Subject: Small motorised stage, 150 mm stroke

Hello,

We make bench motion equipment and sell it through dealers to laboratories, test-rig builders and small CNC users. They keep asking for a compact stepper-driven lead screw stage. We expect to sell 3,000 a year.

The stroke is 150 mm. Lying flat it carries 2.5 kg. Upright it lifts 1 kg, with the load's centre up to 40 mm off the face it is bolted to, and must hold it with the power off. We need 48 N of thrust at slow feed, 110 N peak, 10 mm/s when lifting and 25 mm/s empty. It should return to a position within 0.05 mm.

Without its leads, it must fit a bay 255 mm long and 35 mm wide. The payload face may sit at most 35 mm above our mounting plate, and the stage may weigh up to 500 g.

Tools bolt on with four M3 screws on a 20 mm square. Our mounting plates hold the stage from below with three pairs of M3 screws, 20 mm across and 70 mm apart along the stage. The motor needs a standard NEMA 11 face. Our drivers run on 24 V and give two phases of up to 1 A each.

It works indoors, dry, at 10 to 35 °C, with some fine dust but no chips or coolant. Dealers do the repairs, so they must be able to change the drive with hex keys and leave the guide in place.

Parts and labour should stay under €50, so that dealers can sell it at about €120.

We have CNC lathes and mills, a laser cutter, a press brake and printers for plastic parts. Our regular suppliers do moulding, die casting, extrusion, stamping, plating and anodising, and we buy catalogue motion parts in quantity.

Regards,
Product manager

---

## What the loads ask for

Flat, the guide carries 25 N. Upright, the screw lifts 10 N of payload and about 0.6 N of carriage. With the load's centre 40 mm off the payload face and the screw 8.5 mm below that face, the guide takes a moment of 10 N × 48.5 mm = 0.5 N m. The peak thrust of 110 N passes through nut, screw, motor bearing, motor plate and base. Holding without power needs a screw that locks itself.

## Where the screw goes

| Choice | Taken | Alternative | Why it loses |
|---|---|---|---|
| Guide | one 9 mm ball rail, screwed down along its length | two 6 mm rods beside the screw | 12 mm bushes and the nut need about 40 mm of width; simply supported over 185 mm, the rods sag 0.13 mm under 25 N |
| Screw position | above the rail | beside the rail | the motor then makes the stage about 40 mm wide; the limit is 35 |
| Screw drive | screw is the motor's shaft | separate screw and coupling | a 25 mm coupling and another 5.5 mm plate give 258 mm |
| Lead | 1 mm | 2 mm | needs 34 N mm for 48 N; the motor gives 30 |
| Payload face | 30.5 mm high | above the motor | must pass 36.5 mm; the limit is 35 |
| Nut | one plain nut | two nuts with a 15 N spring | spring drag takes 10 N mm and leaves about 36 N of thrust |

The heights add up from the mounting face: 5.5 mm of base under the rail, 10 mm to the top of the guide block, 1.3 mm of carriage floor and 5.2 mm of nut bore radius. That puts the screw 22 mm up.

Along the stage, the plates stand 185 mm apart. The carriage takes 32 mm, the nut's flange stands 1 mm proud and its screw heads add 1.65 mm. This leaves 150.35 mm of travel.

## Thrust from a NEMA 11 motor

The screw is Tr6x1. At a friction of 0.12, each newton of thrust takes 0.5 N mm, and the bearings take about 2 N mm.

- Running at low speed: (30 − 2) / 0.5 = about 56 N.
- At the holding torque of 70 N mm: about 135 N.
- At 10 mm/s the estimate is 25 N, against 10.6 N to lift.
- 25 mm/s means 1,500 rpm, where hardly any thrust is left.

The lead angle is 3.3°, so the screw locks at any thread friction above about 0.06. A 2 mm lead would need about 0.11, too close to that of good grease.

The motor's front bearing takes thrust both ways. Peak thrust and the 13 N washer preload make 123 N, against its 128 N axial rating. Upright with the motor below, payload, carriage and rotor weigh 11.2 N, so at rest the preload still holds the rotor forward, with under 2 N to spare.

The screw's 4.7 mm root buckles at about 1,160 N over 198 mm. Its far tip slides in a small ball bearing, so the screw can grow with heat without loading the motor's bearings.

## Keeping screw and rail in line

The nut has 0.13 mm of radial room on the screw. Plate screws in 3.4 mm holes could let a plate shift 0.2 mm, so two 2 mm dowels locate each plate. One jig, seated in the rail's groove, guides the reaming of both ends of the base.

The nut also floats 0.2 mm each way in the carriage until its screws are tightened. That is done near the motor, where the screw is held most firmly.

## A base that stays straight

The base is a channel with a 7 mm floor and 2 mm walls. The walls raise its second moment of area from about 740 to 2,330 mm⁴. If a host supports only the outer screw pairs, 25 N at the middle bends it about 0.01 mm.

Milling this channel from bar would cut away 36 cm³ a piece. At 3,000 a year an extruded section is the cheaper start, with only the rail's groove, the ends and the holes to machine. Steel would add about 210 g and exceed the 500 g limit.

## Plates that carry the thrust

Each plate is 5.5 mm thick and hangs on two M3 screws, 3.6 mm above the mounting face. Pulled outward by 110 N at the screw's height, it levers about its chamfered lower edge: 110 × 21.5 / 3.1 = 760 N, or 380 N a screw. Bending across the screw holes is 110 × 18.4 / (14.4 × 5.5² / 6) = 28 MPa, against a yield strength of at least 240 MPa for 6061-T6.

## Pieces and processes

| Piece | Material | Process | What the process asks |
|---|---|---|---|
| Base | aluminium 6063-T6 | extruded, sawn, milled, drilled, anodised | constant section; groove and ends cut afterwards |
| End plate | aluminium 6061-T6 | milled from flat bar, anodised | bearing seat and dowel holes in one set-up |
| Motor plate | aluminium 6061-T6 | milled from flat bar, anodised | pilot seat and dowel holes in one set-up |
| Carriage | aluminium 6061-T6 | milled from bar, anodised | every feature cut from one of three sides |
| Nut | brass C360 | turned, threaded, then milled | round body and bore; flange outline last |

## Bought parts and leads

- NEMA 11 stepper with the rolled stainless screw as its shaft: 1.8°, 0.67 A a phase.
- MGN9 rail, 182 mm, with one MGN9C block. It takes M3 screws, like the joints between plates and base.
- Flanged bearing 5 × 10 × 4 mm, dowels and standard screws.

Buying motor and screw as one unit saves a coupling, a fixed bearing and their alignment, which serves the €50 aim. Four leads leave under the motor's rear through a rubber grommet. No cable moves with the carriage.

## Assembly and changing the drive

1. Screw the motor to its plate and run the nut onto the screw.
2. Bond the bearing into the end plate.
3. Press the dowels into the base; fit rail, then carriage.
4. Pass the screw through the carriage, seat the motor plate on its dowels and tighten it.
5. Fit the end plate over the screw's tip.
6. Put the nut's screws in loosely, run the carriage close to the motor and tighten them.
7. Grease screw and rail, and run the whole stroke.

To change the drive, a dealer removes two nut screws and two motor-plate screws and draws out motor, plate, screw and nut together. The stage's instructions tell the dealer to unload an upright stage and lay it flat first: once the nut's screws are out, nothing holds its carriage up.

## Check against the brief

The instructions packed with each stage set three rules that have no shape in the model: the host ends every move toward the motor, the host keeps the carriage off its stops, and a dealer unloads an upright stage and lays it flat before changing its drive.

- **Stroke 150 mm:** to be checked; 150.35 mm between hard stops at nominal size. There is almost no overtravel: the one-way approach uses 0.2 mm, and the length tolerances of base, carriage, nut and screw heads must fit in the other 0.15 mm.
- **2.5 kg flat:** met; 25 N against a static rating of about 2,500 N for an MGN9C block.
- **1 kg upright, 40 mm off, at 10 mm/s:** the guide takes the 0.5 N m, as its static moment rating is about 7 N m; lifting speed to be tested.
- **Holding without power:** to be tested, also under vibration; the screw locks at any thread friction above about 0.06.
- **48 N thrust:** to be tested; 56 N calculated. Poor grease, at a friction of 0.17, cuts it to 43 N, so the grease must be specified to stay below 0.14, for the peak as well.
- **110 N peak:** to be tested; 135 N calculated, but about 105 N with poor grease. At 110 N the front bearing has only 5 N to spare, so driving hard into a stop can overload it, and the instructions have the host limit travel. The model has no home switch to count from: one must be added, or a homing run onto a stop at reduced current worked out and excepted in the instructions.
- **25 mm/s empty:** to be tested; there is no margin. If the motor stalls, it needs a winding for the drivers' full 1 A, which keeps more torque at speed.
- **Return within 0.05 mm:** to be tested from one side, also upright with the motor below, where the preload has under 2 N to spare. With the carriage at the far end, the screw grows 0.003 mm for each °C, so drift must be measured as the motor warms, and the standstill current cut if it is too large. Missed on reversal, where the thread has 0.07 mm of backlash. Thrust toward the motor above the 13 N preload adds an estimated 0.06 mm. The instructions therefore have the host end every move toward the motor, first running 0.2 mm past any position it reaches from the motor's side; that covers 0.07 + 0.06 = 0.13 mm and leaves 0.35 − 0.2 = 0.15 mm of overtravel. A push toward the motor can still shift the resting carriage: does the buyer need 0.05 mm under such a push too?
- **Length 255, width 35 mm:** met, 227.5 and 30 mm.
- **Payload face 35 mm:** met, 30.5 mm. The motor plate stands 6 mm higher, so a long payload can't pass over the motor.
- **Mass 500 g:** met by estimate, about 430 g.
- **Tool, host and motor patterns:** met; four M3 on a 20 mm square, three pairs of M3 20 mm across and 70 mm apart, and NEMA 11 holes on a 23 mm square round a 22 mm pilot.
- **24 V, 1 A drivers:** met at 0.67 A. Heat at standstill is 2 × 0.67² × 5.8 = 5.2 W; the host can cut the current, since the screw locks.
- **Indoor dust, 10 to 35 °C:** to be tested. The guide has wipers; the screw is open and needs regreasing.
- **Drive change with hex keys:** met for the stage itself, and the guide stays in place. The motor's four bare-ended leads must also be reconnected at the driver.
- **€50:** not costed; parts and labour must be added up from quotes for 3,000 a year before release. The single rail, extruded base and one-piece drive serve it.

design.py (build123d, millimetres) builds the pieces and their assembly, and ends with product, the parts list, where each made piece names the folder of its shop programs. Its other words: bodies: what moves as one, the first standing still; joins: how the copies of a body hold; joints: a tree, each at 0 in the pose drawn; flexible: thin and springy; stops: copies that meet at the end of a range; couples: gears, screws, belts and cables; cables: drawn only; order: each copy with the way it comes from, and how far; show: about six seconds of the product at work; stands: false if it is held, hung or bolted down; mounted: what a wall, door or bench holds; carries: the load of its use; yearly: how many are made in a year; spec: the ratings, loads, sizes and flows of such a product; lead: screwed in along its way; aside: pushed off its place meanwhile; drives: what moves each axis; tools: tool points with their payload. Part 1 of 2:

FILE: design.py
"""Miniature lead screw linear stage: 150 mm stroke, Tr6x1 screw, MGN9 guide, NEMA 11 stepper."""

import math

from build123d import *


# Whole stage. y runs from the end plate's inner face toward the motor.
WIDTH, AXIS_Z = 30, 22
CORNER_R, EDGE, LEAD_IN, BURR = 0.4, 0.2, 0.3, 0.1
BOND_PLAY = 0.02  # room for retaining compound in a round seat

# Screws: clearance holes, counterbores and tapped holes
M3, M3_PITCH, M3_CLEAR, M3_CBORE = 3, 0.5, 3.4, 5.8
M25, M25_PITCH, M25_CLEAR, M25_CBORE = 2.5, 0.45, 2.8, 5
CBORE_DEPTH, BUTTON_H = 3.5, 1.65
SHORT_SCREW_L, CARRIAGE_SCREW_L, MOTOR_SCREW_L, TIE_SCREW_L = 8, 14, 5, 25
DRILL_POINT, TAP_RUN_OUT = 140, 1.6  # degrees, and pitches drilled beyond a thread

# Base
BASE_L, BASE_H, BASE_WALL = 185, 14.5, 2
BASE_FLOOR = 7
SEAT_Z, SEAT_PLAY = 5.5, 0.1  # the groove that lines the rail up
TIE_SPAN, TIE_Z = 21, 3.6  # the screws that hold both plates to the base
TIE_THREAD = 7
MOUNT_SPAN, MOUNT_PITCH, MOUNT_THREAD = 20, 70, 5  # three pairs of M3 in the underside, for the host

# Dowels ISO 2338: two in each end of the base put the screw's axis in line with the rail's seat
DOWEL_D, DOWEL_L, DOWEL_OUT, DOWEL_SPAN = 2, 8, 3, 11
DOWEL_PRESS, DOWEL_PLAY = 0.02, 0.02  # tight in the base, a slip fit in the plates
DOWEL_DRILL, DOWEL_SPARE, REAM_RUN_OUT = 1.8, 0.5, 0.5

# Plates, with heights from the base's underside
PLATE_T, PLATE_SINK, SCREW_CLEAR = 5.5, 3.1, 7
PLATE_LIFT = 0.3  # the plates stay clear of the mounting face
END_PLATE_H = 29.5
MOTOR_PLATE_H, MOTOR_PLATE_R = 36.5, 3
PILOT_SEAT_D, PILOT_SINK, MOTOR_SINK = 22.01, 2.3, 3.7  # bored to H7 for the NEMA 11 pilot

# End bearing MF105ZZ: bore, outside and width; its flange; its seat
TIP_BEARING = (5, 10, 4)
TIP_FLANGE, TIP_SINK_D, TIP_SINK = (11.6, 0.8), 13, 1.3  # on the inner face
TIP_CHAMFER = 0.4
TIP_BALLS = 8

# Guide: MGN9 rail and MGN9C block, with heights from the rail's underside
RAIL_W, RAIL_H, RAIL_L, RAIL_START = 9, 6.5, 182, 1
RAIL_PITCH, RAIL_HOLES, RAIL_HOLE, RAIL_CBORE, RAIL_FIRST = 20, 9, 3.5, 6, 13
RAIL_Y = RAIL_START + RAIL_L / 2
BLOCK_W, BLOCK_LOW, BLOCK_TOP, BLOCK_L, BLOCK_GAP = 20, 2, 10, 18.9, 0.3
BLOCK_HOLES, BLOCK_THREAD = (15, 10), 3  # the carriage screws take 2.5 of this hardened thread, as in an M3 nut
RETURN_L, WIPER_T, WIPER_GAP = 4, 1, 0.05
WIPER_SCREW, WIPER_SCREW_SPAN, WIPER_SCREW_Z = 1.6, 11.4, 8
WIPER_SCREW_L, WIPER_PITCH, WIPER_THREAD = 7, 0.35, 2.8
BALL_D, BALLS, BALL_X, BALL_Z, BALL_PLAY = 1.58, 31, 4.65, 4.7, 0.02
LOOP_R, RETURN_D = 1.65, 1.8
RETAINER_D, RETAINER_X, RETAINER_END, RETAINER_HOOK = 0.3, 3.65, 3.1, 3

# Carriage
CARRIAGE_L, CARRIAGE_H, CARRIAGE_Y = 32, 15, 29
CARRIAGE_Z = SEAT_Z + BLOCK_TOP
PAYLOAD_SQUARE = 20
PAYLOAD_THREAD = 4.5
LIP_W, LIP_H, LIP_PLAY = 2, 0.8, 0.2  # two lips locate the carriage on the block
POCKET_W, POCKET_H = 24.4, 11.4  # for the nut's flange
POCKET_DEPTH, NUT_SPARE, NUT_THREAD = 2, 0.5, 5.8
NUT_PLAY = 0.4  # the nut floats 0.2 each way until its screws are tightened

# Nut
FLANGE_W, FLANGE_H, NUT_HOLE_SPAN = 23, 11, 16.5
FLANGE_T, NUT_D, NUT_L = 3, 10, 8
# Tr6x1 with the 0.15 crest clearance of ISO 2904. The flanks bear first: 0.07 of backlash, 0.13 of radial room.
NUT_BORE, NUT_MOUTH, NUT_ROOT_D, NUT_ROOT_W = 5.1, 6.5, 6.3, 0.34
NUT_Y = CARRIAGE_Y + CARRIAGE_L / 2 - POCKET_DEPTH

# Lead screw Tr6x1, right-handed and rolled. It comes as the motor's shaft.
SCREW_D, LEAD, FLANK, THREAD_L = 6, 1, 15, 189
ROOT_D, ROOT_W = 4.7, 0.3
TIP_D, TIP_L = 4.98, 4.5
RELIEF_D, RELIEF_L = 4.6, 0.8  # behind the tip
STEM_D, STEM_L, STEM_SPARE, STEM_FLAT = 4.5, 27, 1, 0.2  # bonded into the rotor shaft, from its nose to the rear bearing

# Motor, NEMA 11. Its z runs from the mounting face to the rear, and its leads leave toward +y.
MOTOR_W, MOTOR_CORNER, MOTOR_CORNER_R = 28, 1.4, 1.2
MOTOR_HOLES = 23
PILOT_D, PILOT_H, PILOT_PLAY = 22, 2, 0.02  # NEMA 11 pilot
FRONT_L, STACK_L, REAR_L = 8, 16.5, 7
STACK_END = FRONT_L + STACK_L
MOTOR_L = STACK_END + REAR_L
MOTOR_Y = BASE_L + PLATE_T
NOTCH_R, NOTCH_DEPTH, CAP_BLEND = 2.7, 2.2, 0.5
LAMINATION, SEAM = 0.5, 0.05
LABEL_W, LABEL_H, LABEL_R, LABEL_T, LABEL_Z = 9.5, 20.5, 1.2, 0.1, 19.7

# Motor caps, inside
DRAFT, CORE_DRAFT = 1, 3
ROOM_W, ROOM_R, ROOM_DEPTH, ROOM_FILLET = 25.6, 1.5, 5.2, 0.6  # an octagon round the coils
BOSS_D, REGISTER_H, REGISTER_PLAY, POCKET_PLAY = 16.8, 0.8, 0.01, 0.01
FRONT_HOLE, REAR_HOLE = 11, 9
OUTLET_IN, OUTLET_OUT = 9.6, 8  # the wedge that traps the grommet

# Stator
BORE_D, POLES, POLE_TEETH, POLE_W, SHOE_R, SHOE_ANGLE, YOKE_W = 16, 8, 6, 2.6, 8.9, 39.5, 24
TEETH, TOOTH_GAP, TOOTH_DEPTH = 50, 0.55, 0.4
LINER, LINER_END, RIM_H, RIM_W = 0.3, 0.5, 2.8, 24.6
CHEEK_IN, CHEEK_OUT, CHEEK_W = 8.9, 9.3, 6.4
COIL_BUILD, COIL_R, COIL_WIRE = 1.8, 1.7, 0.2
POST_D, PEG_D, PEG_H, PEG_R = 1.8, 1, 1.2, 12.1

# Rotor
ROTOR_D, ROTOR_STACK_L, MAGNET_D, MAGNET_T = 15.9, 6, 14, 1.5  # ground on its shaft, for an air gap of 0.05
ROTOR_BORE, SHAFT_SHORT = 8, 0.2
SPACER_D, SPACER_BORE, SPACER_L = 10, 8.1, 2
# The front bearing is the fixed one: both rings are bonded against their shoulders, and it takes the thrust either way.
FRONT_BEARING, FRONT_BALLS = (7, 14, 5), 9  # 687ZZ, which bears 128 N along its axis
# The rear bearing slides in its pocket. Its washer gives 13 N, and stays sprung from 0.35 less room to 0.6 more.
MOTOR_BEARING, MOTOR_BALLS = (8, 14, 4), 11  # MR148ZZ
WAVE_D, WAVE_BORE, WAVE_T, WAVES = 13.8, 10.4, 0.25, 2
WAVE_FITTED, WAVE_FREE = 0.9, 1.55
SHAFT_NOSE = MOTOR_Y - THREAD_L
ROTOR_L = 2 * ROTOR_STACK_L + MAGNET_T
ROTOR_Z = FRONT_L + (STACK_L - ROTOR_L) / 2
FRONT_BEARING_Z = ROTOR_Z - SPACER_L - FRONT_BEARING[2]
REAR_BEARING_Z = ROTOR_Z + ROTOR_L + SPACER_L
REAR_SEAT_Z = REAR_BEARING_Z + MOTOR_BEARING[2] + WAVE_FITTED

# Solder board, grommet and leads
BOARD_T, BOARD_IN, BOARD_W, BOARD_ANGLE, PEG_HOLE = 0.8, 9, 24.4, 116, 1.2
PAD_Y, COIL_PAD_R, COIL_PAD_ANGLES = 10.9, 11, (-50, -38, 38, 50)  # degrees from +y toward +x
BOARD_Z = STACK_END + RIM_H
WIRE_D, WIRE_PITCH, CORE_D, STRIPPED = 1.3, 1.4, 0.5, 5  # 26 AWG
WIRE_Z = BOARD_Z + BOARD_T + WIRE_D / 2
GROMMET_IN, GROMMET_OUT, GROMMET_WALL, GROMMET_PLAY = 12.5, 15, 0.8, 0.05
OUTLET_DEPTH = RIM_H + BOARD_T + WIRE_D + GROMMET_WALL
PINCH_Y, PINCH_W, PINCH_H = 13.4, 0.8, 0.25  # a rib squeezes the leads' insulation by a fifth
HANK_CENTRE, HANK_RADII, HANK_START, HANK_END, HANK_STEP = (-2, 248), (15, 18), -30, 470, 20  # the spare lead lies coiled behind the motor
HANK_WEAVE, LAY_R, LAY_TURNS, LEAD_TIPS, TIP_WAY = 2, 1.05, 2, (-27, 252), (-0.6, -0.8, 0)

UP = (Align.CENTER, Align.CENTER, Align.MIN)
DOWN = (Align.CENTER, Align.CENTER, Align.MAX)


def tan(degrees):
    return math.tan(math.radians(degrees))


def polar(radius, degrees):
    """A point at an angle from +y toward +x."""
    return radius * math.sin(math.radians(degrees)), radius * math.cos(math.radians(degrees))


def pair(span):
    return -span / 2, span / 2


def four(across, along):
    return [(x, y) for y in pair(along) for x in pair(across)]


RAIL_SCREWS = [RAIL_START + RAIL_FIRST + k * RAIL_PITCH for k in range(RAIL_HOLES)]
MOUNT_HOLES = [(x, BASE_L / 2 + k * MOUNT_PITCH) for k in (-1, 0, 1) for x in pair(MOUNT_SPAN)]
TIE_HOLES = [(x, TIE_Z) for x in pair(TIE_SPAN)]
DOWEL_HOLES = [(x, TIE_Z) for x in pair(DOWEL_SPAN)]
MOTOR_SQUARE = four(MOTOR_HOLES, MOTOR_HOLES)
PEGS = [polar(PEG_R, angle) for angle in pair(360 / POLES)]
WIRE_X = [WIRE_PITCH * (k - 1.5) for k in range(4)]
PHASES = [  # pole angles in the order wound, the angles of both pads, and the radius of the links
    ((-90, -180, -270, -360), (COIL_PAD_ANGLES[0], COIL_PAD_ANGLES[1] - 360), 9.9),
    ((135, 225, 315, 405), (COIL_PAD_ANGLES[3], COIL_PAD_ANGLES[2] + 360), 10.5),
]
TRAVEL = (CARRIAGE_L / 2 - CARRIAGE_Y, BASE_L - (NUT_Y + FLANGE_T + BUTTON_H))


# Shared features

def turned(profile):
    """A solid of revolution about z, through points (radius, z)."""
    with BuildPart(mode=Mode.PRIVATE) as body:
        with BuildSketch(Plane.XZ):
            Polygon(*profile, align=None)
        revolve(axis=Axis.Z)
    return body.part


def tapped_hole(d, pitch, depth, through=False):
    """The room of a tapped hole that goes down from z = 0, with its chamfer and the drill's point."""
    mouth = [(0, 0), (d / 2 + EDGE, 0), (d / 2, -EDGE), (d / 2, -depth)]
    if through:
        return turned([*mouth, (0, -depth)])
    core, drilled = (d - pitch) / 2, depth + TAP_RUN_OUT * pitch
    return turned([*mouth, (core, -depth), (core, -drilled), (0, -drilled - core / tan(DRILL_POINT / 2))])


def dowel_hole(d, depth):
    """The room of a blind reamed hole that goes down from z = 0, with its chamfer and the drill's point."""
    core, drilled = DOWEL_DRILL / 2, depth + REAM_RUN_OUT
    return turned([(0, 0), (d / 2 + LEAD_IN, 0), (d / 2, -LEAD_IN), (d / 2, -depth), (core, -depth), (core, -drilled), (0, -drilled - core / tan(DRILL_POINT / 2))])


def seat(d, depth, lead_in=LEAD_IN):
    """The room of a bore that goes down from z = 0, with its lead-in."""
    return turned([(0, 0), (d / 2 + lead_in, 0), (d / 2, -lead_in), (d / 2, -depth), (0, -depth)])


def thread_groove(root_r, open_r, root_w):
    """One right-handed turn of a 30 degree trapezoidal groove."""
    open_w = root_w + 2 * abs(open_r - root_r) * tan(FLANK)
    with BuildPart(mode=Mode.PRIVATE) as groove:
        with BuildLine() as path:
            Helix(LEAD, LEAD, root_r)
        with BuildSketch(Plane.XZ):
            Polygon((root_r, -root_w / 2), (open_r, -open_w / 2), (open_r, open_w / 2), (root_r, root_w / 2), align=None)
        sweep(path=path.line, is_frenet=True)
    return groove.part


def octagon(across, corner_r=0):
    with BuildSketch(mode=Mode.PRIVATE) as outline:
        RegularPolygon(across / 2, POLES, major_radius=False, rotation=180 / POLES)
        if corner_r:
            fillet(outline.vertices(), corner_r)
    return outline.sketch


def motor_outline():
    with BuildSketch(mode=Mode.PRIVATE) as outline:
        Rectangle(MOTOR_W, MOTOR_W)
        chamfer(outline.vertices(), MOTOR_CORNER)
        fillet(outline.vertices(), MOTOR_CORNER_R)
    return outline.sketch


def facing(origin, normal):
    return Plane(origin, x_dir=(1, 0, 0), z_dir=normal)


# Frame

def base_section():
    """The extruded channel."""
    with BuildSketch(mode=Mode.PRIVATE) as section:
        Rectangle(WIDTH, BASE_H, align=(Align.CENTER, Align.MIN))
        with Locations((0, BASE_FLOOR)):
            Rectangle(WIDTH - 2 * BASE_WALL, BASE_H, align=(Align.CENTER, Align.MIN), mode=Mode.SUBTRACT)
        fillet(section.vertices(), CORNER_R)
    return section.sketch


def make_base():
    with BuildPart() as base:
        with BuildSketch(Plane.XZ):
            add(base_section())
        extrude(amount=-BASE_L)
        with BuildSketch(Plane.XY.offset(SEAT_Z)):
            Rectangle(RAIL_W + SEAT_PLAY, BASE_L, align=(Align.CENTER, Align.MIN))
        extrude(amount=BASE_FLOOR - SEAT_Z, mode=Mode.SUBTRACT)
        with Locations(*[(0, y, SEAT_Z) for y in RAIL_SCREWS]):
            add(tapped_hole(M3, M3_PITCH, SEAT_Z, through=True), mode=Mode.SUBTRACT)
        with Locations(*[facing((x, y, 0), (0, 0, -1)) for x, y in MOUNT_HOLES]):
            add(tapped_hole(M3, M3_PITCH, MOUNT_THREAD), mode=Mode.SUBTRACT)
        for y, way in ((0, -1), (BASE_L, 1)):
            with Locations(*[facing((x, y, z), (0, way, 0)) for x, z in TIE_HOLES]):
                add(tapped_hole(M3, M3_PITCH, TIE_THREAD), mode=Mode.SUBTRACT)
            with Locations(*[facing((x, y, z), (0, way, 0)) for x, z in DOWEL_HOLES]):
                add(dowel_hole(DOWEL_D - DOWEL_PRESS, DOWEL_L - DOWEL_OUT), mode=Mode.SUBTRACT)
    return base.part


def make_end_plate():
    """The inner face lies at z = 0."""
    with BuildPart() as plate:
        with BuildSketch():
            with Locations((0, PLATE_LIFT)):
                RectangleRounded(WIDTH, END_PLATE_H - PLATE_LIFT, CORNER_R, align=(Align.CENTER, Align.MIN))
        extrude(amount=PLATE_T)
        chamfer(plate.edges().filter_by(Plane.XY), EDGE)
        with Locations(*[(x, y, PLATE_T) for x, y in TIE_HOLES]):
            add(seat(M3_CBORE, PLATE_SINK, BURR), mode=Mode.SUBTRACT)
            Hole(M3_CLEAR / 2)
        with Locations(*[facing((x, y, 0), (0, 0, -1)) for x, y in DOWEL_HOLES]):
            add(dowel_hole(DOWEL_D + DOWEL_PLAY, DOWEL_OUT + DOWEL_SPARE), mode=Mode.SUBTRACT)
        with Locations(facing((0, AXIS_Z, 0), (0, 0, -1))):
            add(seat(TIP_SINK_D, TIP_SINK, EDGE), mode=Mode.SUBTRACT)
        with Locations(facing((0, AXIS_Z, TIP_SINK), (0, 0, -1))):
            add(seat(TIP_BEARING[1] + BOND_PLAY, PLATE_T), mode=Mode.SUBTRACT)
        chamfer(plate.faces().sort_by(Axis.Z)[-1].inner_wires().sort_by(Axis.Y)[-1].edges(), TIP_CHAMFER)
    return plate.part


def make_motor_plate():
    """The NEMA 11 face lies at z = 0."""
    with BuildPart() as plate:
        with BuildSketch() as outline:
            with Locations((0, PLATE_LIFT)):
                Rectangle(WIDTH, MOTOR_PLATE_H - PLATE_LIFT, align=(Align.CENTER, Align.MIN))
            fillet(outline.vertices().group_by(Axis.Y)[-1], MOTOR_PLATE_R)
            fillet(outline.vertices().group_by(Axis.Y)[0], CORNER_R)
        extrude(amount=PLATE_T)
        chamfer(plate.edges().filter_by(Plane.XY), EDGE)
        with Locations(*[(x, AXIS_Z + y, PLATE_T) for x, y in MOTOR_SQUARE]):
            add(seat(M25_CBORE, MOTOR_SINK, BURR), mode=Mode.SUBTRACT)
            Hole(M25_CLEAR / 2)
        with Locations(*[facing((x, y, 0), (0, 0, -1)) for x, y in TIE_HOLES]):
            add(seat(M3_CBORE, PLATE_SINK, BURR), mode=Mode.SUBTRACT)
            Hole(M3_CLEAR / 2)
        with Locations(*[(x, y, PLATE_T) for x, y in DOWEL_HOLES]):
            add(seat(DOWEL_D + DOWEL_PLAY, PLATE_T), mode=Mode.SUBTRACT)
        with Locations(facing((0, AXIS_Z, 0), (0, 0, -1))):
            add(seat(PILOT_SEAT_D, PILOT_SINK), mode=Mode.SUBTRACT)
            Hole(SCREW_CLEAR / 2)
    return plate.part


# Carriage and screw

def make_carriage():
    """The face that sits on the MGN9C block lies at z = 0."""
    axis_z, end = AXIS_Z - CARRIAGE_Z, CARRIAGE_L / 2
    with BuildPart() as carriage:
        with BuildSketch():
            RectangleRounded(WIDTH, CARRIAGE_L, CORNER_R)
        extrude(amount=CARRIAGE_H)
        chamfer(carriage.edges().group_by(Axis.Z)[-1], EDGE)
        with BuildSketch():
            with GridLocations(BLOCK_W + LIP_PLAY + LIP_W, 0, 2, 1):
                Rectangle(LIP_W, CARRIAGE_L)
        extrude(amount=-LIP_H)
        lip_edges = carriage.edges().group_by(Axis.Z)[0].filter_by(Axis.Y).sort_by(Axis.X)
        chamfer(lip_edges[1:3], LEAD_IN)
        with Locations(*[(x, y, CARRIAGE_H) for x, y in four(*BLOCK_HOLES)]):
            add(seat(M3_CBORE, CBORE_DEPTH), mode=Mode.SUBTRACT)
            Hole(M3_CLEAR / 2)
        with Locations(*[(x, y, CARRIAGE_H) for x, y in four(PAYLOAD_SQUARE, PAYLOAD_SQUARE)]):
            add(tapped_hole(M3, M3_PITCH, PAYLOAD_THREAD), mode=Mode.SUBTRACT)
        pocket_floor = facing((0, end - POCKET_DEPTH, axis_z), (0, 1, 0))
        with BuildSketch(pocket_floor):
            SlotOverall(POCKET_W, POCKET_H)
        extrude(amount=POCKET_DEPTH, mode=Mode.SUBTRACT)
        with Locations(pocket_floor):
            add(seat(NUT_D + NUT_PLAY, NUT_L + NUT_SPARE), mode=Mode.SUBTRACT)
            Hole(SCREW_CLEAR / 2)
            with GridLocations(NUT_HOLE_SPAN, 0, 2, 1):
                add(tapped_hole(M3, M3_PITCH, NUT_THREAD), mode=Mode.SUBTRACT)
    return carriage.part


def make_nut():
    """The flange stands on z = 0, and the body points down."""
    body, bore, mouth = NUT_D / 2, NUT_BORE / 2, (NUT_MOUTH - NUT_BORE) / 2
    with BuildPart() as nut:
        with BuildSketch():
            SlotOverall(FLANGE_W, FLANGE_H)
        extrude(amount=FLANGE_T)
        chamfer(nut.edges().group_by(Axis.Z)[-1], EDGE)
        add(turned([(0, -NUT_L), (body - LEAD_IN, -NUT_L), (body, LEAD_IN - NUT_L), (body, 0), (0, 0)]))
        add(turned([(0, FLANGE_T), (bore + mouth, FLANGE_T), (bore, FLANGE_T - mouth), (bore, mouth - NUT_L), (bore + mouth, -NUT_L), (0, -NUT_L)]), mode=Mode.SUBTRACT)
        with GridLocations(NUT_HOLE_SPAN, 0, 2, 1):
            Hole(M3_CLEAR / 2)
        with Locations(*[(0, 0, k * LEAD) for k in range(-NUT_L - 1, FLANGE_T + 1)]):
            add(thread_groove(NUT_ROOT_D / 2, bore - 0.1, NUT_ROOT_W), mode=Mode.SUBTRACT)
    return nut.part


def make_lead_screw():
    """Rolled rod with a tip for the end bearing, and a long stem whose flat keys the bond and lets the air out of the socket."""
    tip, relief, crest, stem, end = TIP_D / 2, RELIEF_D / 2, SCREW_D / 2, STEM_D / 2, THREAD_L + STEM_L
    with BuildPart() as screw:
        add(turned([(0, -TIP_L), (tip - LEAD_IN, -TIP_L), (tip, LEAD_IN - TIP_L), (tip, -RELIEF_L / 2), (relief, -RELIEF_L / 2), (relief, RELIEF_L / 2),
                    (crest, RELIEF_L / 2 + crest - relief), (crest, THREAD_L), (stem, THREAD_L), (stem, end - LEAD_IN), (stem - LEAD_IN, end), (0, end)]))
        with Locations((0, stem - STEM_FLAT, THREAD_L)):
            Box(STEM_D, STEM_D, STEM_L, align=(Align.CENTER, Align.MIN, Align.MIN), mode=Mode.SUBTRACT)
        with Locations(*[Location((0, 0, k * LEAD), (0, 0, 180)) for k in range(THREAD_L + 1)]):
            add(thread_groove(ROOT_D / 2, crest + 0.1, ROOT_W), mode=Mode.SUBTRACT)
    return screw.part


# Motor: rotor

def make_rotor_shaft():
    """Hollow for the lead screw's stem, whose shoulder seats on the nose; the rear end is closed."""
    journal, body = (FRONT_BEARING[0] - BOND_PLAY) / 2, (ROTOR_BORE - BOND_PLAY) / 2
    shoulder, end = FRONT_BEARING_Z + FRONT_BEARING[2], MOTOR_L - SHAFT_SHORT
    with BuildPart() as shaft:
        add(turned([(0, -SHAFT_NOSE), (journal - LEAD_IN, -SHAFT_NOSE), (journal, LEAD_IN - SHAFT_NOSE), (journal, shoulder), (body, shoulder),
                    (body, end - LEAD_IN), (body - LEAD_IN, end), (0, end)]))
        with Locations(facing((0, 0, -SHAFT_NOSE), (0, 0, -1))):
            add(seat(STEM_D + BOND_PLAY, STEM_L + STEM_SPARE), mode=Mode.SUBTRACT)
    return shaft.part


def make_rotor_stack():
    with BuildPart() as stack:
        with BuildSketch():
            Circle(ROTOR_D / 2)
            Circle(ROTOR_BORE / 2, mode=Mode.SUBTRACT)
            with PolarLocations(ROTOR_D / 2, TEETH):
                Rectangle(2 * TOOTH_DEPTH, TOOTH_GAP, mode=Mode.SUBTRACT)
        extrude(amount=ROTOR_STACK_L)
    return stack.part


def make_magnet():
    with BuildPart() as magnet:
        Cylinder(MAGNET_D / 2, MAGNET_T, align=UP)
        Hole(SPACER_BORE / 2)
    return magnet.part


def make_spacer():
    with BuildPart() as spacer:
        Cylinder(SPACER_D / 2, SPACER_L, align=UP)
        Hole(SPACER_BORE / 2)
    return spacer.part


def make_wave_washer():
    """Drawn at its free height, so that it presses on the rear bearing's outer ring. The rear cap's pocket centres it."""
    rise, steps = (WAVE_FREE - WAVE_T) / 2, 12 * WAVES
    rims = [Edge.make_spline([Vector(*polar(d / 2, 360 * k / steps), rise * (1 - math.cos(2 * math.pi * WAVES * k / steps))) for k in range(steps)], periodic=True)
            for d in (WAVE_BORE, WAVE_D)]
    with BuildPart() as washer:
        add(Solid.extrude(Face.make_surface_from_curves(*rims), (0, 0, WAVE_T)))
    return washer.part


def bearing_radii(size):
    """The inner ring's shoulder, the pitch circle, the outer ring's shoulder, and a ball's radius."""
    bore, outside, _ = size
    section = (outside - bore) / 2
    return bore / 2 + 0.28 * section, (bore + outside) / 4, outside / 2 - 0.24 * section, 0.29 * section


def make_inner_ring(size):
    bore, _, width = size
    shoulder, pitch, _, ball = bearing_radii(size)
    with BuildPart() as ring:
        with BuildSketch(Plane.XZ):
            Polygon((bore / 2, 0), (shoulder, 0), (shoulder, width), (bore / 2, width), align=None)
            with Locations((pitch, width / 2)):
                Circle(ball + BALL_PLAY, mode=Mode.SUBTRACT)
        revolve(axis=Axis.Z)
    return ring.part


def make_outer_ring(size, balls, flange=None):
    _, outside, width = size
    inner, pitch, shoulder, ball = bearing_radii(size)
    recess, shield = 0.25, 0.3
    with BuildPart() as ring:
        with BuildSketch(Plane.XZ) as section:
            Polygon((shoulder, 0), (outside / 2, 0), (outside / 2, width), (shoulder, width), align=None)
            chamfer(section.vertices().group_by(Axis.X)[-1], 0.15)
            with Locations((inner + 0.05, recess), (inner + 0.05, width - recess - shield)):
                Rectangle(shoulder - inner, shield, align=(Align.MIN, Align.MIN))
            if flange:
                with Locations((shoulder, 0)):
                    Rectangle(flange[0] / 2 - shoulder, flange[1], align=(Align.MIN, Align.MIN))
        revolve(axis=Axis.Z)
        with Locations((0, 0, width / 2)), PolarLocations(pitch, balls, 15):
            Sphere(ball, rotation=(0, 90, 0))
    return ring.part


# Motor: stator and caps

def stator_slots():
    """The eight winding slots, without their openings."""
    with BuildSketch(mode=Mode.PRIVATE) as slots:
        add(octagon(YOKE_W))
        Circle(SHOE_R, mode=Mode.SUBTRACT)
        with PolarLocations(YOKE_W / 2, POLES):
            Rectangle(YOKE_W / 2, POLE_W, mode=Mode.SUBTRACT)
    return slots.sketch


def lamination_seam():
    """The fine groove that runs round the stack between two laminations."""
    with BuildPart(mode=Mode.PRIVATE) as seam:
        with BuildSketch():
            Rectangle(2 * MOTOR_W, 2 * MOTOR_W)
            offset(motor_outline(), -SEAM, mode=Mode.SUBTRACT)
        extrude(amount=SEAM / 2, both=True)
    return seam.part


def make_stator_stack():
    pitch, opening = 360 / TEETH, 2 * BORE_D / 2 * tan((360 / POLES - SHOE_ANGLE) / 2)
    with BuildPart() as stack:
        with BuildSketch():
            add(motor_outline())
            Circle(BORE_D / 2, mode=Mode.SUBTRACT)
            add(stator_slots(), mode=Mode.SUBTRACT)
            with PolarLocations(SHOE_R, POLES, 180 / POLES):
                Rectangle(3, opening, mode=Mode.SUBTRACT)
            for gap in range(POLE_TEETH - 1):
                with PolarLocations(BORE_D / 2, POLES, (gap + 1 - POLE_TEETH / 2) * pitch):
                    Rectangle(2 * TOOTH_DEPTH, TOOTH_GAP, mode=Mode.SUBTRACT)
            with Locations(*MOTOR_SQUARE):
                Circle(M25_CLEAR / 2, mode=Mode.SUBTRACT)
        extrude(amount=STACK_L)
        with Locations(*[(0, 0, k * LAMINATION) for k in range(round(STACK_L / LAMINATION) + 1)]):
            add(lamination_seam(), mode=Mode.SUBTRACT)
    return stack.part


def make_insulator():
    """Lies on the stack's end at z = 0, and lines the slots to the stack's middle."""
    inside_w, lined_w = YOKE_W - 2 * LINER, POLE_W + 2 * LINER
    with BuildPart() as insulator:
        with BuildSketch():
            add(octagon(RIM_W))
            add(octagon(inside_w), mode=Mode.SUBTRACT)
            with PolarLocations((CHEEK_IN + CHEEK_OUT) / 2, POLES):
                Rectangle(CHEEK_OUT - CHEEK_IN, CHEEK_W)
            with Locations(*PEGS):
                Circle(POST_D / 2)
        extrude(amount=RIM_H)
        with BuildSketch():
            with PolarLocations((CHEEK_IN + YOKE_W / 2) / 2, POLES):
                Rectangle(YOKE_W / 2 - CHEEK_IN, lined_w)
        extrude(amount=LINER_END)
        with BuildSketch():
            add(octagon(YOKE_W))
            add(octagon(inside_w), mode=Mode.SUBTRACT)
            with PolarLocations((CHEEK_IN + YOKE_W / 2) / 2, POLES):
                Rectangle(YOKE_W / 2 - CHEEK_IN, lined_w)
            with PolarLocations((CHEEK_IN + CHEEK_OUT) / 2, POLES):
                Rectangle(CHEEK_OUT - CHEEK_IN, CHEEK_W)
            with PolarLocations(YOKE_W / 2, POLES):
                Rectangle(YOKE_W / 2, POLE_W, mode=Mode.SUBTRACT)
        extrude(amount=LINER - STACK_L / 2)
        with Locations(*[(x, y, RIM_H) for x, y in PEGS]):
            Cylinder(PEG_D / 2, PEG_H, align=UP)
    return insulator.part


def make_coil():
    """Wound on the pole that points along +x, about the stack's middle."""
    core_w, core_l = POLE_W + 2 * LINER, STACK_L + 2 * LINER_END
    with BuildPart() as coil:
        with BuildSketch(Plane.YZ.offset(CHEEK_OUT)):
            RectangleRounded(core_w + 2 * COIL_BUILD, core_l + 2 * COIL_BUILD, COIL_R)
            Rectangle(core_w, core_l, mode=Mode.SUBTRACT)
        extrude(amount=YOKE_W / 2 - LINER - CHEEK_OUT)
    return coil.part


def cap_room():
    """The cored ring round a cap's bearing boss. It opens at z = 0 and goes down."""
    with BuildPart(mode=Mode.PRIVATE) as room:
        extrude(octagon(ROOM_W, ROOM_R), amount=-ROOM_DEPTH, taper=CORE_DRAFT)
        Cone(BOSS_D / 2 + ROOM_DEPTH * tan(CORE_DRAFT), BOSS_D / 2, ROOM_DEPTH, align=DOWN, mode=Mode.SUBTRACT)
        fillet(room.edges().group_by(Axis.Z)[0], ROOM_FILLET)
    return room.part


def cap_blank(length):
    """What both caps share: the face on the stack at z = 0, the room for the coils, and the register for the stator's bore."""
    register = (BORE_D - REGISTER_PLAY) / 2
    with BuildPart(mode=Mode.PRIVATE) as cap:
        extrude(motor_outline(), amount=-length, taper=DRAFT)
        add(cap_room(), mode=Mode.SUBTRACT)
        add(turned([(0, 0), (register, 0), (register, REGISTER_H - EDGE), (register - EDGE, REGISTER_H), (0, REGISTER_H)]))
    return cap.part


def cored_hole(d, z, depth):
    """A cast hole that is d across at height z and widens upward."""
    return turned([(0, z), (d / 2, z), (d / 2 + depth * tan(CORE_DRAFT), z + depth), (0, z + depth)])


def make_front_cap():
    """The face on the stack lies at z = 0, the NEMA 11 face and its pilot below."""
    pilot, nose = (PILOT_D - PILOT_PLAY) / 2, -FRONT_L - PILOT_H
    with BuildPart() as cap:
        add(cap_blank(FRONT_L))
        chamfer(cap.edges().group_by(Axis.Z)[0], LEAD_IN)
        add(turned([(0, -FRONT_L), (pilot, -FRONT_L), (pilot, nose + LEAD_IN), (pilot - LEAD_IN, nose), (0, nose)]))
        add(cored_hole(FRONT_HOLE, nose, FRONT_L), mode=Mode.SUBTRACT)
        with Locations((0, 0, REGISTER_H)):
            add(seat(FRONT_BEARING[1] + BOND_PLAY, REGISTER_H + FRONT_L - FRONT_BEARING_Z, EDGE), mode=Mode.SUBTRACT)
        with Locations(*MOTOR_SQUARE):
            add(tapped_hole(M25, M25_PITCH, FRONT_L, through=True), mode=Mode.SUBTRACT)
    return cap.part


def outlet_wedge(inside, outside, play=0):
    """The grommet's plan between two values of y: it narrows outward, so that the leads can't pull it out."""
    slope = (OUTLET_IN - OUTLET_OUT) / (MOTOR_W - ROOM_W)
    half = lambda y: OUTLET_IN / 2 - (y - ROOM_W / 2) * slope - play
    edge = MOTOR_W / 2
    side = [(half(inside), inside), (half(edge), edge), (half(edge), outside)]
    with BuildSketch(mode=Mode.PRIVATE) as plan:
        Polygon(*side, *[(-x, y) for x, y in reversed(side)], align=None)
    return plan.sketch


def corner_notches():
    """Room for the tie screws' heads in the rear cap."""
    with BuildPart(mode=Mode.PRIVATE) as notches:
        with BuildSketch(Plane.XY.offset(NOTCH_DEPTH - REAR_L)):
            with GridLocations(MOTOR_HOLES + 2 * NOTCH_R, MOTOR_HOLES + 2 * NOTCH_R, 2, 2):
                RectangleRounded(4 * NOTCH_R, 4 * NOTCH_R, NOTCH_R)
        extrude(amount=-NOTCH_DEPTH, taper=-CORE_DRAFT)
    return notches.part


def lead_outlet():
    """The gap for the grommet in the rear cap's wall. It opens at z = 0 and goes down."""
    with BuildPart(mode=Mode.PRIVATE) as outlet:
        extrude(outlet_wedge(ROOM_W / 2 - 1, GROMMET_OUT + 1), amount=-OUTLET_DEPTH, taper=CORE_DRAFT)
    return outlet.part


def make_rear_cap():
    """The face on the stack lies at z = 0, the rear face below."""
    with BuildPart() as cap:
        add(cap_blank(REAR_L))
        add(corner_notches(), mode=Mode.SUBTRACT)
        fillet(cap.edges().group_by(Axis.Z)[0], CAP_BLEND)
        add(lead_outlet(), mode=Mode.SUBTRACT)
        add(cored_hole(REAR_HOLE, -REAR_L, REAR_L), mode=Mode.SUBTRACT)
        with Locations((0, 0, REGISTER_H)):
            add(seat(MOTOR_BEARING[1] + POCKET_PLAY, REGISTER_H + REAR_SEAT_Z - STACK_END, EDGE), mode=Mode.SUBTRACT)
        with Locations(*MOTOR_SQUARE):
            Hole(M25_CLEAR / 2)
    return cap.part


def make_grommet():
    """Stands on the stack's end at z = 0. Its rubber closes all round the four leads, and they bend over its rounded mouth."""
    slot_w, slot_z = len(WIRE_X) * WIRE_PITCH, WIRE_Z - STACK_END
    with BuildPart() as grommet:
        extrude(outlet_wedge(GROMMET_IN, GROMMET_OUT, GROMMET_PLAY), amount=OUTLET_DEPTH, taper=CORE_DRAFT)
        with BuildSketch(Plane.XZ):
            with Locations((0, slot_z)):
                SlotOverall(slot_w, WIRE_D)
        extrude(amount=-2 * GROMMET_OUT, mode=Mode.SUBTRACT)
        fillet(grommet.faces().sort_by(Axis.Y)[-1].inner_wires()[0].edges(), LEAD_IN)
        with BuildSketch(Plane.YZ):
            with Locations((PINCH_Y, slot_z - WIRE_D / 2)):
                Trapezoid(PINCH_W, PINCH_H, 45, align=(Align.CENTER, Align.MIN))
        extrude(amount=slot_w / 2, both=True)
    return grommet.part


def board_outline():
    with BuildSketch(mode=Mode.PRIVATE) as outline:
        add(octagon(BOARD_W))
        Polygon((0, 0), polar(MOTOR_W, BOARD_ANGLE / 2), (0, MOTOR_W), polar(MOTOR_W, -BOARD_ANGLE / 2), align=None, mode=Mode.INTERSECT)
        Circle(BOARD_IN, mode=Mode.SUBTRACT)
    return outline.sketch


def make_solder_board():
    with BuildPart() as board:
        extrude(board_outline(), amount=BOARD_T)
        with Locations(*PEGS):
            Hole(PEG_HOLE / 2)
    return board.part


def make_sticker():
    with BuildPart() as sticker:
        with BuildSketch(Plane.YZ):
            RectangleRounded(LABEL_H, LABEL_W, LABEL_R)
        extrude(amount=LABEL_T)
    return sticker.part


# Guide

def rail_section(play=0):
    with BuildSketch(mode=Mode.PRIVATE) as section:
        with Locations((0, -play)):
            Rectangle(RAIL_W + 2 * play, RAIL_H + 2 * play, align=(Align.CENTER, Align.MIN))
        chamfer(section.vertices(), LEAD_IN)
        with Locations(*[(x, BALL_Z) for x in pair(2 * BALL_X)]):
            Circle(BALL_D / 2 + BALL_PLAY - play, mode=Mode.SUBTRACT)
            if not play:
                Rectangle(2 * (BALL_X - RETAINER_X) + RETAINER_D + 0.1, RETAINER_D + 0.1, mode=Mode.SUBTRACT)
    return section.sketch


def make_rail():
    with BuildPart() as rail:
        with BuildSketch(Plane.XZ):
            add(rail_section())
        extrude(amount=RAIL_L / 2, both=True)
        with Locations(*[(0, y - RAIL_Y, RAIL_H) for y in RAIL_SCREWS]):
            CounterBoreHole(RAIL_HOLE / 2, RAIL_CBORE / 2, CBORE_DEPTH)
    return rail.part


def block_section(inset=0, channel=True):
    """The block's outline astride the rail, with the holes of its wiper screws."""
    with BuildSketch(mode=Mode.PRIVATE) as section:
        with Locations((0, BLOCK_LOW)):
            Rectangle(BLOCK_W - 2 * inset, BLOCK_TOP - BLOCK_LOW - inset, align=(Align.CENTER, Align.MIN))
        chamfer(section.vertices(), LEAD_IN)
        if channel:
            Rectangle(RAIL_W + 2 * BLOCK_GAP, 2 * (RAIL_H + BLOCK_GAP), mode=Mode.SUBTRACT)
        if inset:
            with Locations(*[(x, WIPER_SCREW_Z) for x in pair(WIPER_SCREW_SPAN)]):
                Circle(WIPER_SCREW / 2 + 0.05, mode=Mode.SUBTRACT)
    return section.sketch


def make_guide_block():
    with BuildPart() as block:
        with BuildSketch(Plane.XZ):
            add(block_section())
            with Locations((0, BLOCK_TOP)):
                Rectangle(RAIL_W, 2 * EDGE, mode=Mode.SUBTRACT)
            with Locations(*[(x, BALL_Z) for x in pair(2 * BALL_X)]):
                Circle(BALL_D / 2 + BALL_PLAY, mode=Mode.SUBTRACT)
            with Locations(*[(x, BALL_Z) for x in pair(2 * BALL_X + 4 * LOOP_R)]):
                Circle(RETURN_D / 2, mode=Mode.SUBTRACT)
        extrude(amount=BLOCK_L / 2, both=True)
        with Locations(*[(x, y, BLOCK_TOP) for x, y in four(*BLOCK_HOLES)]):
            Hole(M3 / 2, BLOCK_THREAD)
        with Locations(*[facing((x, y, WIPER_SCREW_Z), (0, y, 0)) for x, y in four(WIPER_SCREW_SPAN, BLOCK_L)]):
            Hole(WIPER_SCREW / 2, WIPER_THREAD)
    return block.part


def make_return_cap():
    """Sits on the block's end at y = 0, and turns both rows of balls into their return holes."""
    with BuildPart() as cap:
        with BuildSketch(Plane.XZ):
            add(block_section(EDGE))
        extrude(amount=-RETURN_L)
        with Locations(*[(x, 0, BALL_Z) for x in pair(2 * (BALL_X + LOOP_R))]):
            Torus(LOOP_R, RETURN_D / 2, rotation=(0, 0, -90), mode=Mode.SUBTRACT)
        with Locations((0, RETAINER_END, BALL_Z)):
            Cylinder(RETAINER_D / 2, 2 * (RETAINER_X + RETAINER_HOOK), rotation=(0, 90, 0), mode=Mode.SUBTRACT)
    return cap.part


def make_wiper():
    with BuildPart() as wiper:
        with BuildSketch(Plane.XZ):
            add(block_section(EDGE, channel=False))
            add(rail_section(WIPER_GAP), mode=Mode.SUBTRACT)
        extrude(amount=-WIPER_T)
    return wiper.part


def make_ball_loop():
    with BuildPart() as loop:
        with Locations(*ball_places()):
            Sphere(BALL_D / 2)
    return loop.part


def make_retainer():
    """A wire along the loaded row; its ends hook into the return caps."""
    end, hook = BLOCK_L / 2 + RETAINER_END, RETAINER_X + RETAINER_HOOK
    with BuildPart() as wire:
        with BuildLine() as path:
            FilletPolyline((hook, -end), (RETAINER_X, -end), (RETAINER_X, end), (hook, end), radius=2 * RETAINER_D)
        with BuildSketch(Plane((hook, -end, 0), z_dir=(-1, 0, 0))):
            Circle(RETAINER_D / 2)
        sweep(path=path.line)
    return wire.part


def ball_places():
    """The centres of one loop of balls, evenly spaced along its two straights and two turns."""
    half = BLOCK_L + math.pi * LOOP_R
    for k in range(BALLS):
        lap, run = divmod(2 * half * k / BALLS, half)
        angle, way = max(run - BLOCK_L, 0) / LOOP_R, 1 - 2 * lap
        x, y = -LOOP_R * math.cos(angle), min(run, BLOCK_L) - BLOCK_L / 2 + LOOP_R * math.sin(angle)
        yield BALL_X + LOOP_R + way * x, way * y, BALL_Z


# Standard screws and pins

def shank(d, length):
    return [(0, -length), (0.38 * d, -length), (d / 2, 0.12 * d - length), (d / 2, 0)]


def make_cap_screw(d, length):
    """ISO 4762."""
    head, key = {M3: (5.5, 2.5), M25: (4.5, 2)}[d]
    with BuildPart() as screw:
        add(turned([*shank(d, length), (head / 2, 0), (head / 2, 0.9 * d), (head / 2 - 0.08 * d, d), (0, d)]))
        with BuildSketch(Plane.XY.offset(d)):
            RegularPolygon(key / 2, 6, major_radius=False)
        extrude(amount=-0.55 * d, mode=Mode.SUBTRACT)
    return screw.part


def domed(d, length, head, rim, crown, height):
    with BuildPart(mode=Mode.PRIVATE) as screw:
        with BuildSketch(Plane.XZ):
            with BuildLine():
                Polyline((crown / 2, height), (0, height), *shank(d, length), (head / 2, 0), (head / 2, rim))
                RadiusArc((head / 2, rim), (crown / 2, height), -0.6 * head)
            make_face()
        revolve(axis=Axis.Z)
    return screw.part


def make_button_screw(length):
    """ISO 7380, M3."""
    with BuildPart() as screw:
        add(domed(M3, length, 5.7, 0.25, 2.6, BUTTON_H))
        with BuildSketch(Plane.XY.offset(BUTTON_H)):
            RegularPolygon(1, 6, major_radius=False)
        extrude(amount=-1.1, mode=Mode.SUBTRACT)
    return screw.part


def make_pan_screw(d, length):
    """JIS B 1111, as the makers of motor and guide fit them."""
    head, height = {M25: (4.5, 1.7), WIPER_SCREW: (3, 1.3)}[d]
    with BuildPart() as screw:
        add(domed(d, length, head, 0.45 * height, 1.2 * d, height))
        with BuildSketch(Plane.XY.offset(height)):
            Rectangle(1.1 * d, 0.24 * d)
            Rectangle(0.24 * d, 1.1 * d)
        extrude(amount=-0.6 * height, mode=Mode.SUBTRACT)
    return screw.part


def make_dowel():
    """ISO 2338."""
    with BuildPart() as dowel:
        Cylinder(DOWEL_D / 2, DOWEL_L, align=UP)
        chamfer(dowel.edges().filter_by(GeomType.CIRCLE), EDGE)
    return dowel.part


# Places and wiring

TO_REAR, TO_FRONT = (-90, 0, 0), (90, 0, 0)
MOTOR = Location((0, MOTOR_Y, AXIS_Z), TO_REAR)
BLOCK = Location((0, CARRIAGE_Y, SEAT_Z))
FLIP = Rotation(0, 180, 0)
BOTH_WAYS = (Rotation(0, 0, 0), Rotation(0, 0, 180))


def in_motor(x, y, z):
    return [x, MOTOR_Y + z, AXIS_Z - y]


def lead(k):
    """Lead k: from its pad through the grommet, back under the motor, then woven into a loose hank on the floor."""
    x, down, bend = WIRE_X[k], [0, 0, -1], AXIS_Z - GROMMET_OUT - 2 * WIRE_D

    def in_hank(angle):
        turn = math.radians(angle)
        weave, lay = 1.5 * turn, LAY_TURNS * turn + math.pi * (1.5 - k / 2)
        swell, rise = HANK_WEAVE * math.cos(weave) + LAY_R * math.cos(lay), HANK_WEAVE * math.sin(weave) + LAY_R * math.sin(lay)
        return Vector(HANK_CENTRE[0] + (HANK_RADII[0] + swell) * math.cos(turn), HANK_CENTRE[1] + (HANK_RADII[1] + swell) * math.sin(turn),
                      HANK_WEAVE + LAY_R + WIRE_D / 2 + rise)

    way = [(in_motor(x, PAD_Y, WIRE_Z), down), (in_motor(x, GROMMET_OUT, WIRE_Z), down), ([x, MOTOR_Y + WIRE_Z + bend, 2 * WIRE_D], [0, 1, 0])]
    way += [(list(in_hank(angle)), list((in_hank(angle + 1) - in_hank(angle - 1)).normalized())) for angle in range(HANK_START, HANK_END + 1, HANK_STEP)]
    way += [([LEAD_TIPS[0] + x, LEAD_TIPS[1] - 2 * x, WIRE_D], list(TIP_WAY))]
    return [["frame", point, direction] for point, direction in way]


def stripped_tip(k):
    """The tinned core that stands out of lead k."""
    _, end, way = lead(k)[-1]
    return [["frame", end, way], ["frame", list(Vector(end) + STRIPPED * Vector(way)), way]]


def winding_wire(first, last, radius, to_pad=False):
    """Enamelled wire over the coils' rear ends, from the coil at one angle to the coil or pad at another."""
    on_coil, steps = STACK_END + LINER_END + COIL_BUILD + COIL_WIRE / 2, max(round(abs(last - first) / 15), 1)
    way = []
    for n in range(steps + 1):
        angle = first + (last - first) * n / steps
        r, z = (radius, on_coil + COIL_WIRE * (0 < n < steps)) if n < steps or not to_pad else (COIL_PAD_R, BOARD_Z - COIL_WIRE / 2)
        dx, dy = polar(math.copysign(1, last - first), angle + 90)
        way.append(["frame", in_motor(*polar(r, angle), z), [dx, 0, -dy]])
    return way


def phase_wires(poles, pads, radius):
    """One phase: from a pad through the coils at these angles, in series, and back to the other pad."""
    ends = [winding_wire(pole, pad, radius, True) for pole, pad in zip((poles[0], poles[-1]), pads)]
    return ends + [winding_wire(a, b, radius) for a, b in zip(poles, poles[1:])]

if __name__ == "__main__":
    short_screw, long_screw, motor_screw = make_cap_screw(M3, SHORT_SCREW_L), make_cap_screw(M3, CARRIAGE_SCREW_L), make_cap_screw(M25, MOTOR_SCREW_L)
    nut_screw, tie_screw, wiper_screw = make_button_screw(SHORT_SCREW_L), make_pan_screw(M25, TIE_SCREW_L), make_pan_screw(WIPER_SCREW, WIPER_SCREW_L)
    rotor_stack, spacer, insulator, coil, dowel = make_rotor_stack(), make_spacer(), make_insulator(), make_coil(), make_dowel()
    return_cap, wiper, retainer, ball_loop = make_return_cap(), make_wiper(), make_retainer(), make_ball_loop()
    tip = Location((0, TIP_FLANGE[1] - TIP_SINK, AXIS_Z), TO_FRONT)
    motor_screws = [MOTOR * Pos(x, y, MOTOR_SINK - PLATE_T) * FLIP for x, y in MOTOR_SQUARE]
    assembly = Compound(children=[
        Location() * make_base(),  # Base-1
        Location((0, 0, 0), TO_FRONT) * make_end_plate(),  # End plate-1
        Location((0, MOTOR_Y, 0), TO_FRONT) * make_motor_plate(),  # Motor plate-1
        *[Location((x, PLATE_SINK - PLATE_T, z), TO_FRONT) * short_screw for x, z in TIE_HOLES],  # Plate screw
        *[Location((x, MOTOR_Y - PLATE_SINK, z), TO_REAR) * short_screw for x, z in TIE_HOLES],  # Plate screw
        *[Location((x, y, z), TO_REAR) * dowel for y in (-DOWEL_OUT, BASE_L + DOWEL_OUT - DOWEL_L) for x, z in DOWEL_HOLES],  # Dowel
        tip * make_outer_ring(TIP_BEARING, TIP_BALLS, TIP_FLANGE),  # End bearing outer ring-1
        tip * make_inner_ring(TIP_BEARING),  # End bearing inner ring-1
        Location((0, RAIL_Y, SEAT_Z)) * make_rail(),  # Rail-1
        *[Location((0, y, SEAT_Z + RAIL_H - CBORE_DEPTH)) * short_screw for y in RAIL_SCREWS],  # Rail screw
        BLOCK * make_guide_block(),  # Guide block-1
        *[BLOCK * way * Pos(0, BLOCK_L / 2, 0) * return_cap for way in BOTH_WAYS],  # Return cap
        *[BLOCK * way * Pos(0, BLOCK_L / 2 + RETURN_L, 0) * wiper for way in BOTH_WAYS],  # Wiper
        *[BLOCK * way * Location((x, BLOCK_L / 2 + RETURN_L + WIPER_T, WIPER_SCREW_Z), TO_REAR) * wiper_screw for way in BOTH_WAYS for x in pair(WIPER_SCREW_SPAN)],  # Wiper screw
        *[BLOCK * way * Pos(0, 0, BALL_Z) * retainer for way in BOTH_WAYS],  # Ball retainer
        *[BLOCK * way * ball_loop for way in BOTH_WAYS],  # Ball loop
        Location((0, CARRIAGE_Y, CARRIAGE_Z)) * make_carriage(),  # Carriage-1
        *[Location((x, CARRIAGE_Y + y, CARRIAGE_Z + CARRIAGE_H - CBORE_DEPTH)) * long_screw for x, y in four(*BLOCK_HOLES)],  # Carriage screw
        Location((0, NUT_Y, AXIS_Z), TO_REAR) * make_nut(),  # Nut-1
        *[Location((x, NUT_Y + FLANGE_T, AXIS_Z), TO_REAR) * nut_screw for x in pair(NUT_HOLE_SPAN)],  # Nut screw
        Location((0, 0, AXIS_Z), TO_REAR) * make_lead_screw(),  # Lead screw-1
        MOTOR * make_rotor_shaft(),  # Rotor shaft-1
        MOTOR * Pos(0, 0, ROTOR_Z) * rotor_stack,  # Rotor stack-1
        MOTOR * Pos(0, 0, ROTOR_Z + ROTOR_STACK_L) * make_magnet(),  # Rotor magnet-1
        MOTOR * Pos(0, 0, ROTOR_Z + ROTOR_STACK_L + MAGNET_T) * Rot(0, 0, 180 / TEETH) * rotor_stack,  # Rotor stack-2
        *[MOTOR * Pos(0, 0, z) * spacer for z in (ROTOR_Z - SPACER_L, ROTOR_Z + ROTOR_L)],  # Spacer
        MOTOR * Pos(0, 0, FRONT_BEARING_Z) * make_inner_ring(FRONT_BEARING),  # Front bearing inner ring-1
        MOTOR * Pos(0, 0, FRONT_BEARING_Z) * make_outer_ring(FRONT_BEARING, FRONT_BALLS),  # Front bearing outer ring-1
        MOTOR * Pos(0, 0, REAR_BEARING_Z) * make_inner_ring(MOTOR_BEARING),  # Motor bearing inner ring-1
        MOTOR * Pos(0, 0, REAR_BEARING_Z) * make_outer_ring(MOTOR_BEARING, MOTOR_BALLS),  # Motor bearing outer ring-1
        MOTOR * Pos(0, 0, REAR_SEAT_Z - (WAVE_FITTED + WAVE_FREE) / 2) * make_wave_washer(),  # Wave washer-1
        MOTOR * Pos(0, 0, FRONT_L) * make_front_cap(),  # Front cap-1
        MOTOR * Pos(0, 0, FRONT_L) * make_stator_stack(),  # Stator stack-1
        MOTOR * Pos(0, 0, FRONT_L) * FLIP * insulator,  # Coil insulator-1
        MOTOR * Pos(0, 0, STACK_END) * insulator,  # Coil insulator-2
        *[MOTOR * Pos(0, 0, FRONT_L + STACK_L / 2) * Rot(0, 0, 360 * k / POLES) * coil for k in range(POLES)],  # Coil
        MOTOR * Pos(0, 0, BOARD_Z) * make_solder_board(),  # Solder board-1
        MOTOR * Pos(0, 0, STACK_END) * make_grommet(),  # Grommet-1
        MOTOR * Pos(0, 0, STACK_END) * FLIP * make_rear_cap(),  # Rear cap-1
        *[MOTOR * Pos(x, y, MOTOR_L - NOTCH_DEPTH) * tie_screw for x, y in MOTOR_SQUARE],  # Tie screw
        *[place * motor_screw for place in motor_screws[::3]],  # Bright motor screw
        *[place * motor_screw for place in motor_screws[1:3]],  # Black motor screw
        MOTOR * Pos(MOTOR_W / 2, 0, LABEL_Z) * make_sticker(),  # Sticker-1
    ])


def copies(name, count, first=1):
    return [f"{name}-{k}" for k in range(first, first + count)]


def tapped(d, pitch, start, end, male=False):
    return {"male": male, "d": d, "pitch": pitch, "from": list(start), "to": list(end)}


GUIDE = f"MGN9C miniature ball rail guide, {RAIL_L} mm rail with one block"
# The motor is a catalogue unit: it comes tested, with its rolled screw, its leads and its label.
STEPPER = "NEMA 11 hybrid stepper motor with a rolled Tr6x1 screw as its shaft, 1.8 degrees, 2 phases, 0.67 A, 5.8 ohm, 0.07 N m"
END_BEARING = "flanged ball bearing MF105ZZ 5x10x4"
ANODISED, PAINTED, BLACKENED = "#2c2c2e anodised aluminium", "#2c2c2e paint", "blackened steel"
BLOCK_PARTS = ["Guide block-1", *copies("Return cap", 2), *copies("Wiper", 2), *copies("Wiper screw", 4), *copies("Ball retainer", 2), *copies("Ball loop", 2)]
STATOR_PARTS = ["Stator stack-1", *copies("Coil insulator", 2), *copies("Coil", POLES), "Solder board-1", "Grommet-1", "Front cap-1", "Rear cap-1",
                "Front bearing outer ring-1", "Motor bearing outer ring-1", "Wave washer-1", *copies("Tie screw", 4), "Sticker-1"]
ROTOR_PARTS = ["Lead screw-1", "Rotor shaft-1", *copies("Rotor stack", 2), "Rotor magnet-1", *copies("Spacer", 2),
               "Front bearing inner ring-1", "Motor bearing inner ring-1"]
FRONT, REAR, ABOVE = [0, -1, 0], [0, 1, 0], [0, 0, 1]

product = {
    "name": "Miniature lead screw linear stage, 150 mm stroke",
    "yearly": 3000,
    "pieces": {
        "Base": {"folder": "base", "material": "aluminium 6063-T6", "finish": ANODISED},
        "End plate": {"folder": "end_plate", "material": "aluminium 6061-T6", "finish": ANODISED},
        "Motor plate": {"folder": "motor_plate", "material": "aluminium 6061-T6", "finish": ANODISED},
        "Carriage": {"folder": "carriage", "material": "aluminium 6061-T6", "finish": ANODISED},
        "Nut": {"folder": "nut", "material": "brass C360", "finish": "brass"},
        "Lead screw": {"bought": STEPPER, "material": "stainless steel 303", "finish": "stainless steel", "grams": 38},
        "Rotor shaft": {"bought": STEPPER, "material": "stainless steel 303", "finish": "stainless steel", "grams": 8.6},
        "Front cap": {"bought": STEPPER, "material": "aluminium A380", "finish": PAINTED, "grams": 11,
                      "threads": [tapped(M25, M25_PITCH, (x, y, 0), (x, y, -FRONT_L)) for x, y in MOTOR_SQUARE]},
        "Rear cap": {"bought": STEPPER, "material": "aluminium A380", "finish": PAINTED, "grams": 7},
        "Spacer": {"bought": STEPPER, "material": "PA6", "finish": "white plastic", "grams": 0.06},
        "Grommet": {"bought": STEPPER, "material": "rubber EPDM", "finish": "black rubber", "grams": 0.1},
        "Solder board": {"bought": STEPPER, "material": "FR4", "finish": "green", "grams": 0.1},
        "Stator stack": {"bought": STEPPER, "material": "electrical steel M400-50A", "finish": PAINTED, "grams": 48},
        "Coil insulator": {"bought": STEPPER, "material": "PA6", "finish": "white plastic", "grams": 0.7},
        "Coil": {"bought": STEPPER, "material": "copper", "finish": "copper", "grams": 1.2},
        "Rotor stack": {"bought": STEPPER, "material": "electrical steel M400-50A", "finish": "steel", "grams": 6.3},
        "Rotor magnet": {"bought": STEPPER, "material": "neodymium", "finish": "nickel", "grams": 1.2},
        "Front bearing inner ring": {"bought": STEPPER, "material": "bearing steel 100Cr6", "finish": "steel", "grams": 0.9},
        "Front bearing outer ring": {"bought": STEPPER, "material": "bearing steel 100Cr6", "finish": "steel", "grams": 2},
        "Motor bearing inner ring": {"bought": STEPPER, "material": "bearing steel 100Cr6", "finish": "steel", "grams": 0.7},
        "Motor bearing outer ring": {"bought": STEPPER, "material": "bearing steel 100Cr6", "finish": "steel", "grams": 1.4},
        "Wave washer": {"bought": STEPPER, "material": "spring steel", "finish": BLACKENED, "flexible": True, "grams": 0.13},
        "Tie screw": {"bought": STEPPER, "material": "steel", "finish": BLACKENED, "grams": 1.1,
                      "threads": [tapped(M25, M25_PITCH, (0, 0, 0), (0, 0, -TIE_SCREW_L), male=True)]},
        "Sticker": {"bought": STEPPER, "material": "PET", "finish": "white plastic", "grams": 0.03},
        "End bearing inner ring": {"bought": END_BEARING, "material": "bearing steel 100Cr6", "finish": "steel", "grams": 0.4},
        "End bearing outer ring": {"bought": END_BEARING, "material": "bearing steel 100Cr6", "finish": "steel", "grams": 1},
        "Rail": {"bought": GUIDE, "material": "bearing steel 100Cr6", "finish": "steel", "grams": 69},
        "Guide block": {"bought": GUIDE, "material": "bearing steel 100Cr6", "finish": "steel", "grams": 13.5,
                        "threads": [tapped(M3, M3_PITCH, (x, y, BLOCK_TOP), (x, y, BLOCK_TOP - BLOCK_THREAD)) for x, y in four(*BLOCK_HOLES)]
                        + [tapped(WIPER_SCREW, WIPER_PITCH, (x, y, WIPER_SCREW_Z), (x, y - math.copysign(WIPER_THREAD, y), WIPER_SCREW_Z)) for x, y in four(WIPER_SCREW_SPAN, BLOCK_L)]},
        "Return cap": {"bought": GUIDE, "material": "acetal (POM)", "finish": "black plastic", "grams": 0.5},
        "Wiper": {"bought": GUIDE, "material": "rubber NBR", "finish": "black rubber", "grams": 0.1},
        "Wiper screw": {"bought": GUIDE, "material": "steel", "finish": "steel", "grams": 0.15,
                        "threads": [tapped(WIPER_SCREW, WIPER_PITCH, (0, 0, 0), (0, 0, -WIPER_SCREW_L), male=True)]},
        "Ball retainer": {"bought": GUIDE, "material": "spring steel", "finish": "steel", "grams": 0.02},
        "Ball loop": {"bought": GUIDE, "material": "bearing steel 100Cr6", "finish": "steel", "grams": 0.5},
        "Plate screw": {"bought": f"ISO4762 M3x{SHORT_SCREW_L}", "finish": BLACKENED},
        "Rail screw": {"bought": f"ISO4762 M3x{SHORT_SCREW_L}", "finish": BLACKENED},
        "Carriage screw": {"bought": f"ISO4762 M3x{CARRIAGE_SCREW_L}", "finish": BLACKENED},
        "Nut screw": {"bought": f"ISO7380 M3x{SHORT_SCREW_L}", "finish": BLACKENED},
        "Bright motor screw": {"bought": f"ISO4762 M2.5x{MOTOR_SCREW_L}", "finish": "zinc steel"},
        "Black motor screw": {"bought": f"ISO4762 M2.5x{MOTOR_SCREW_L}", "finish": BLACKENED},
        "Dowel": {"bought": f"ISO2338 {DOWEL_D}x{DOWEL_L}", "finish": "steel"},
    },
    "bodies": {
        "frame": ["Base-1"],
        # The end bearing's inner ring is a slip fit on the tip: it turns with the screw, but floats along it
        "rotor": [*ROTOR_PARTS, "End bearing inner ring-1"],
        "carriage": ["Carriage-1", *copies("Carriage screw", 4), "Nut-1", *copies("Nut screw", 2), *BLOCK_PARTS],
    },
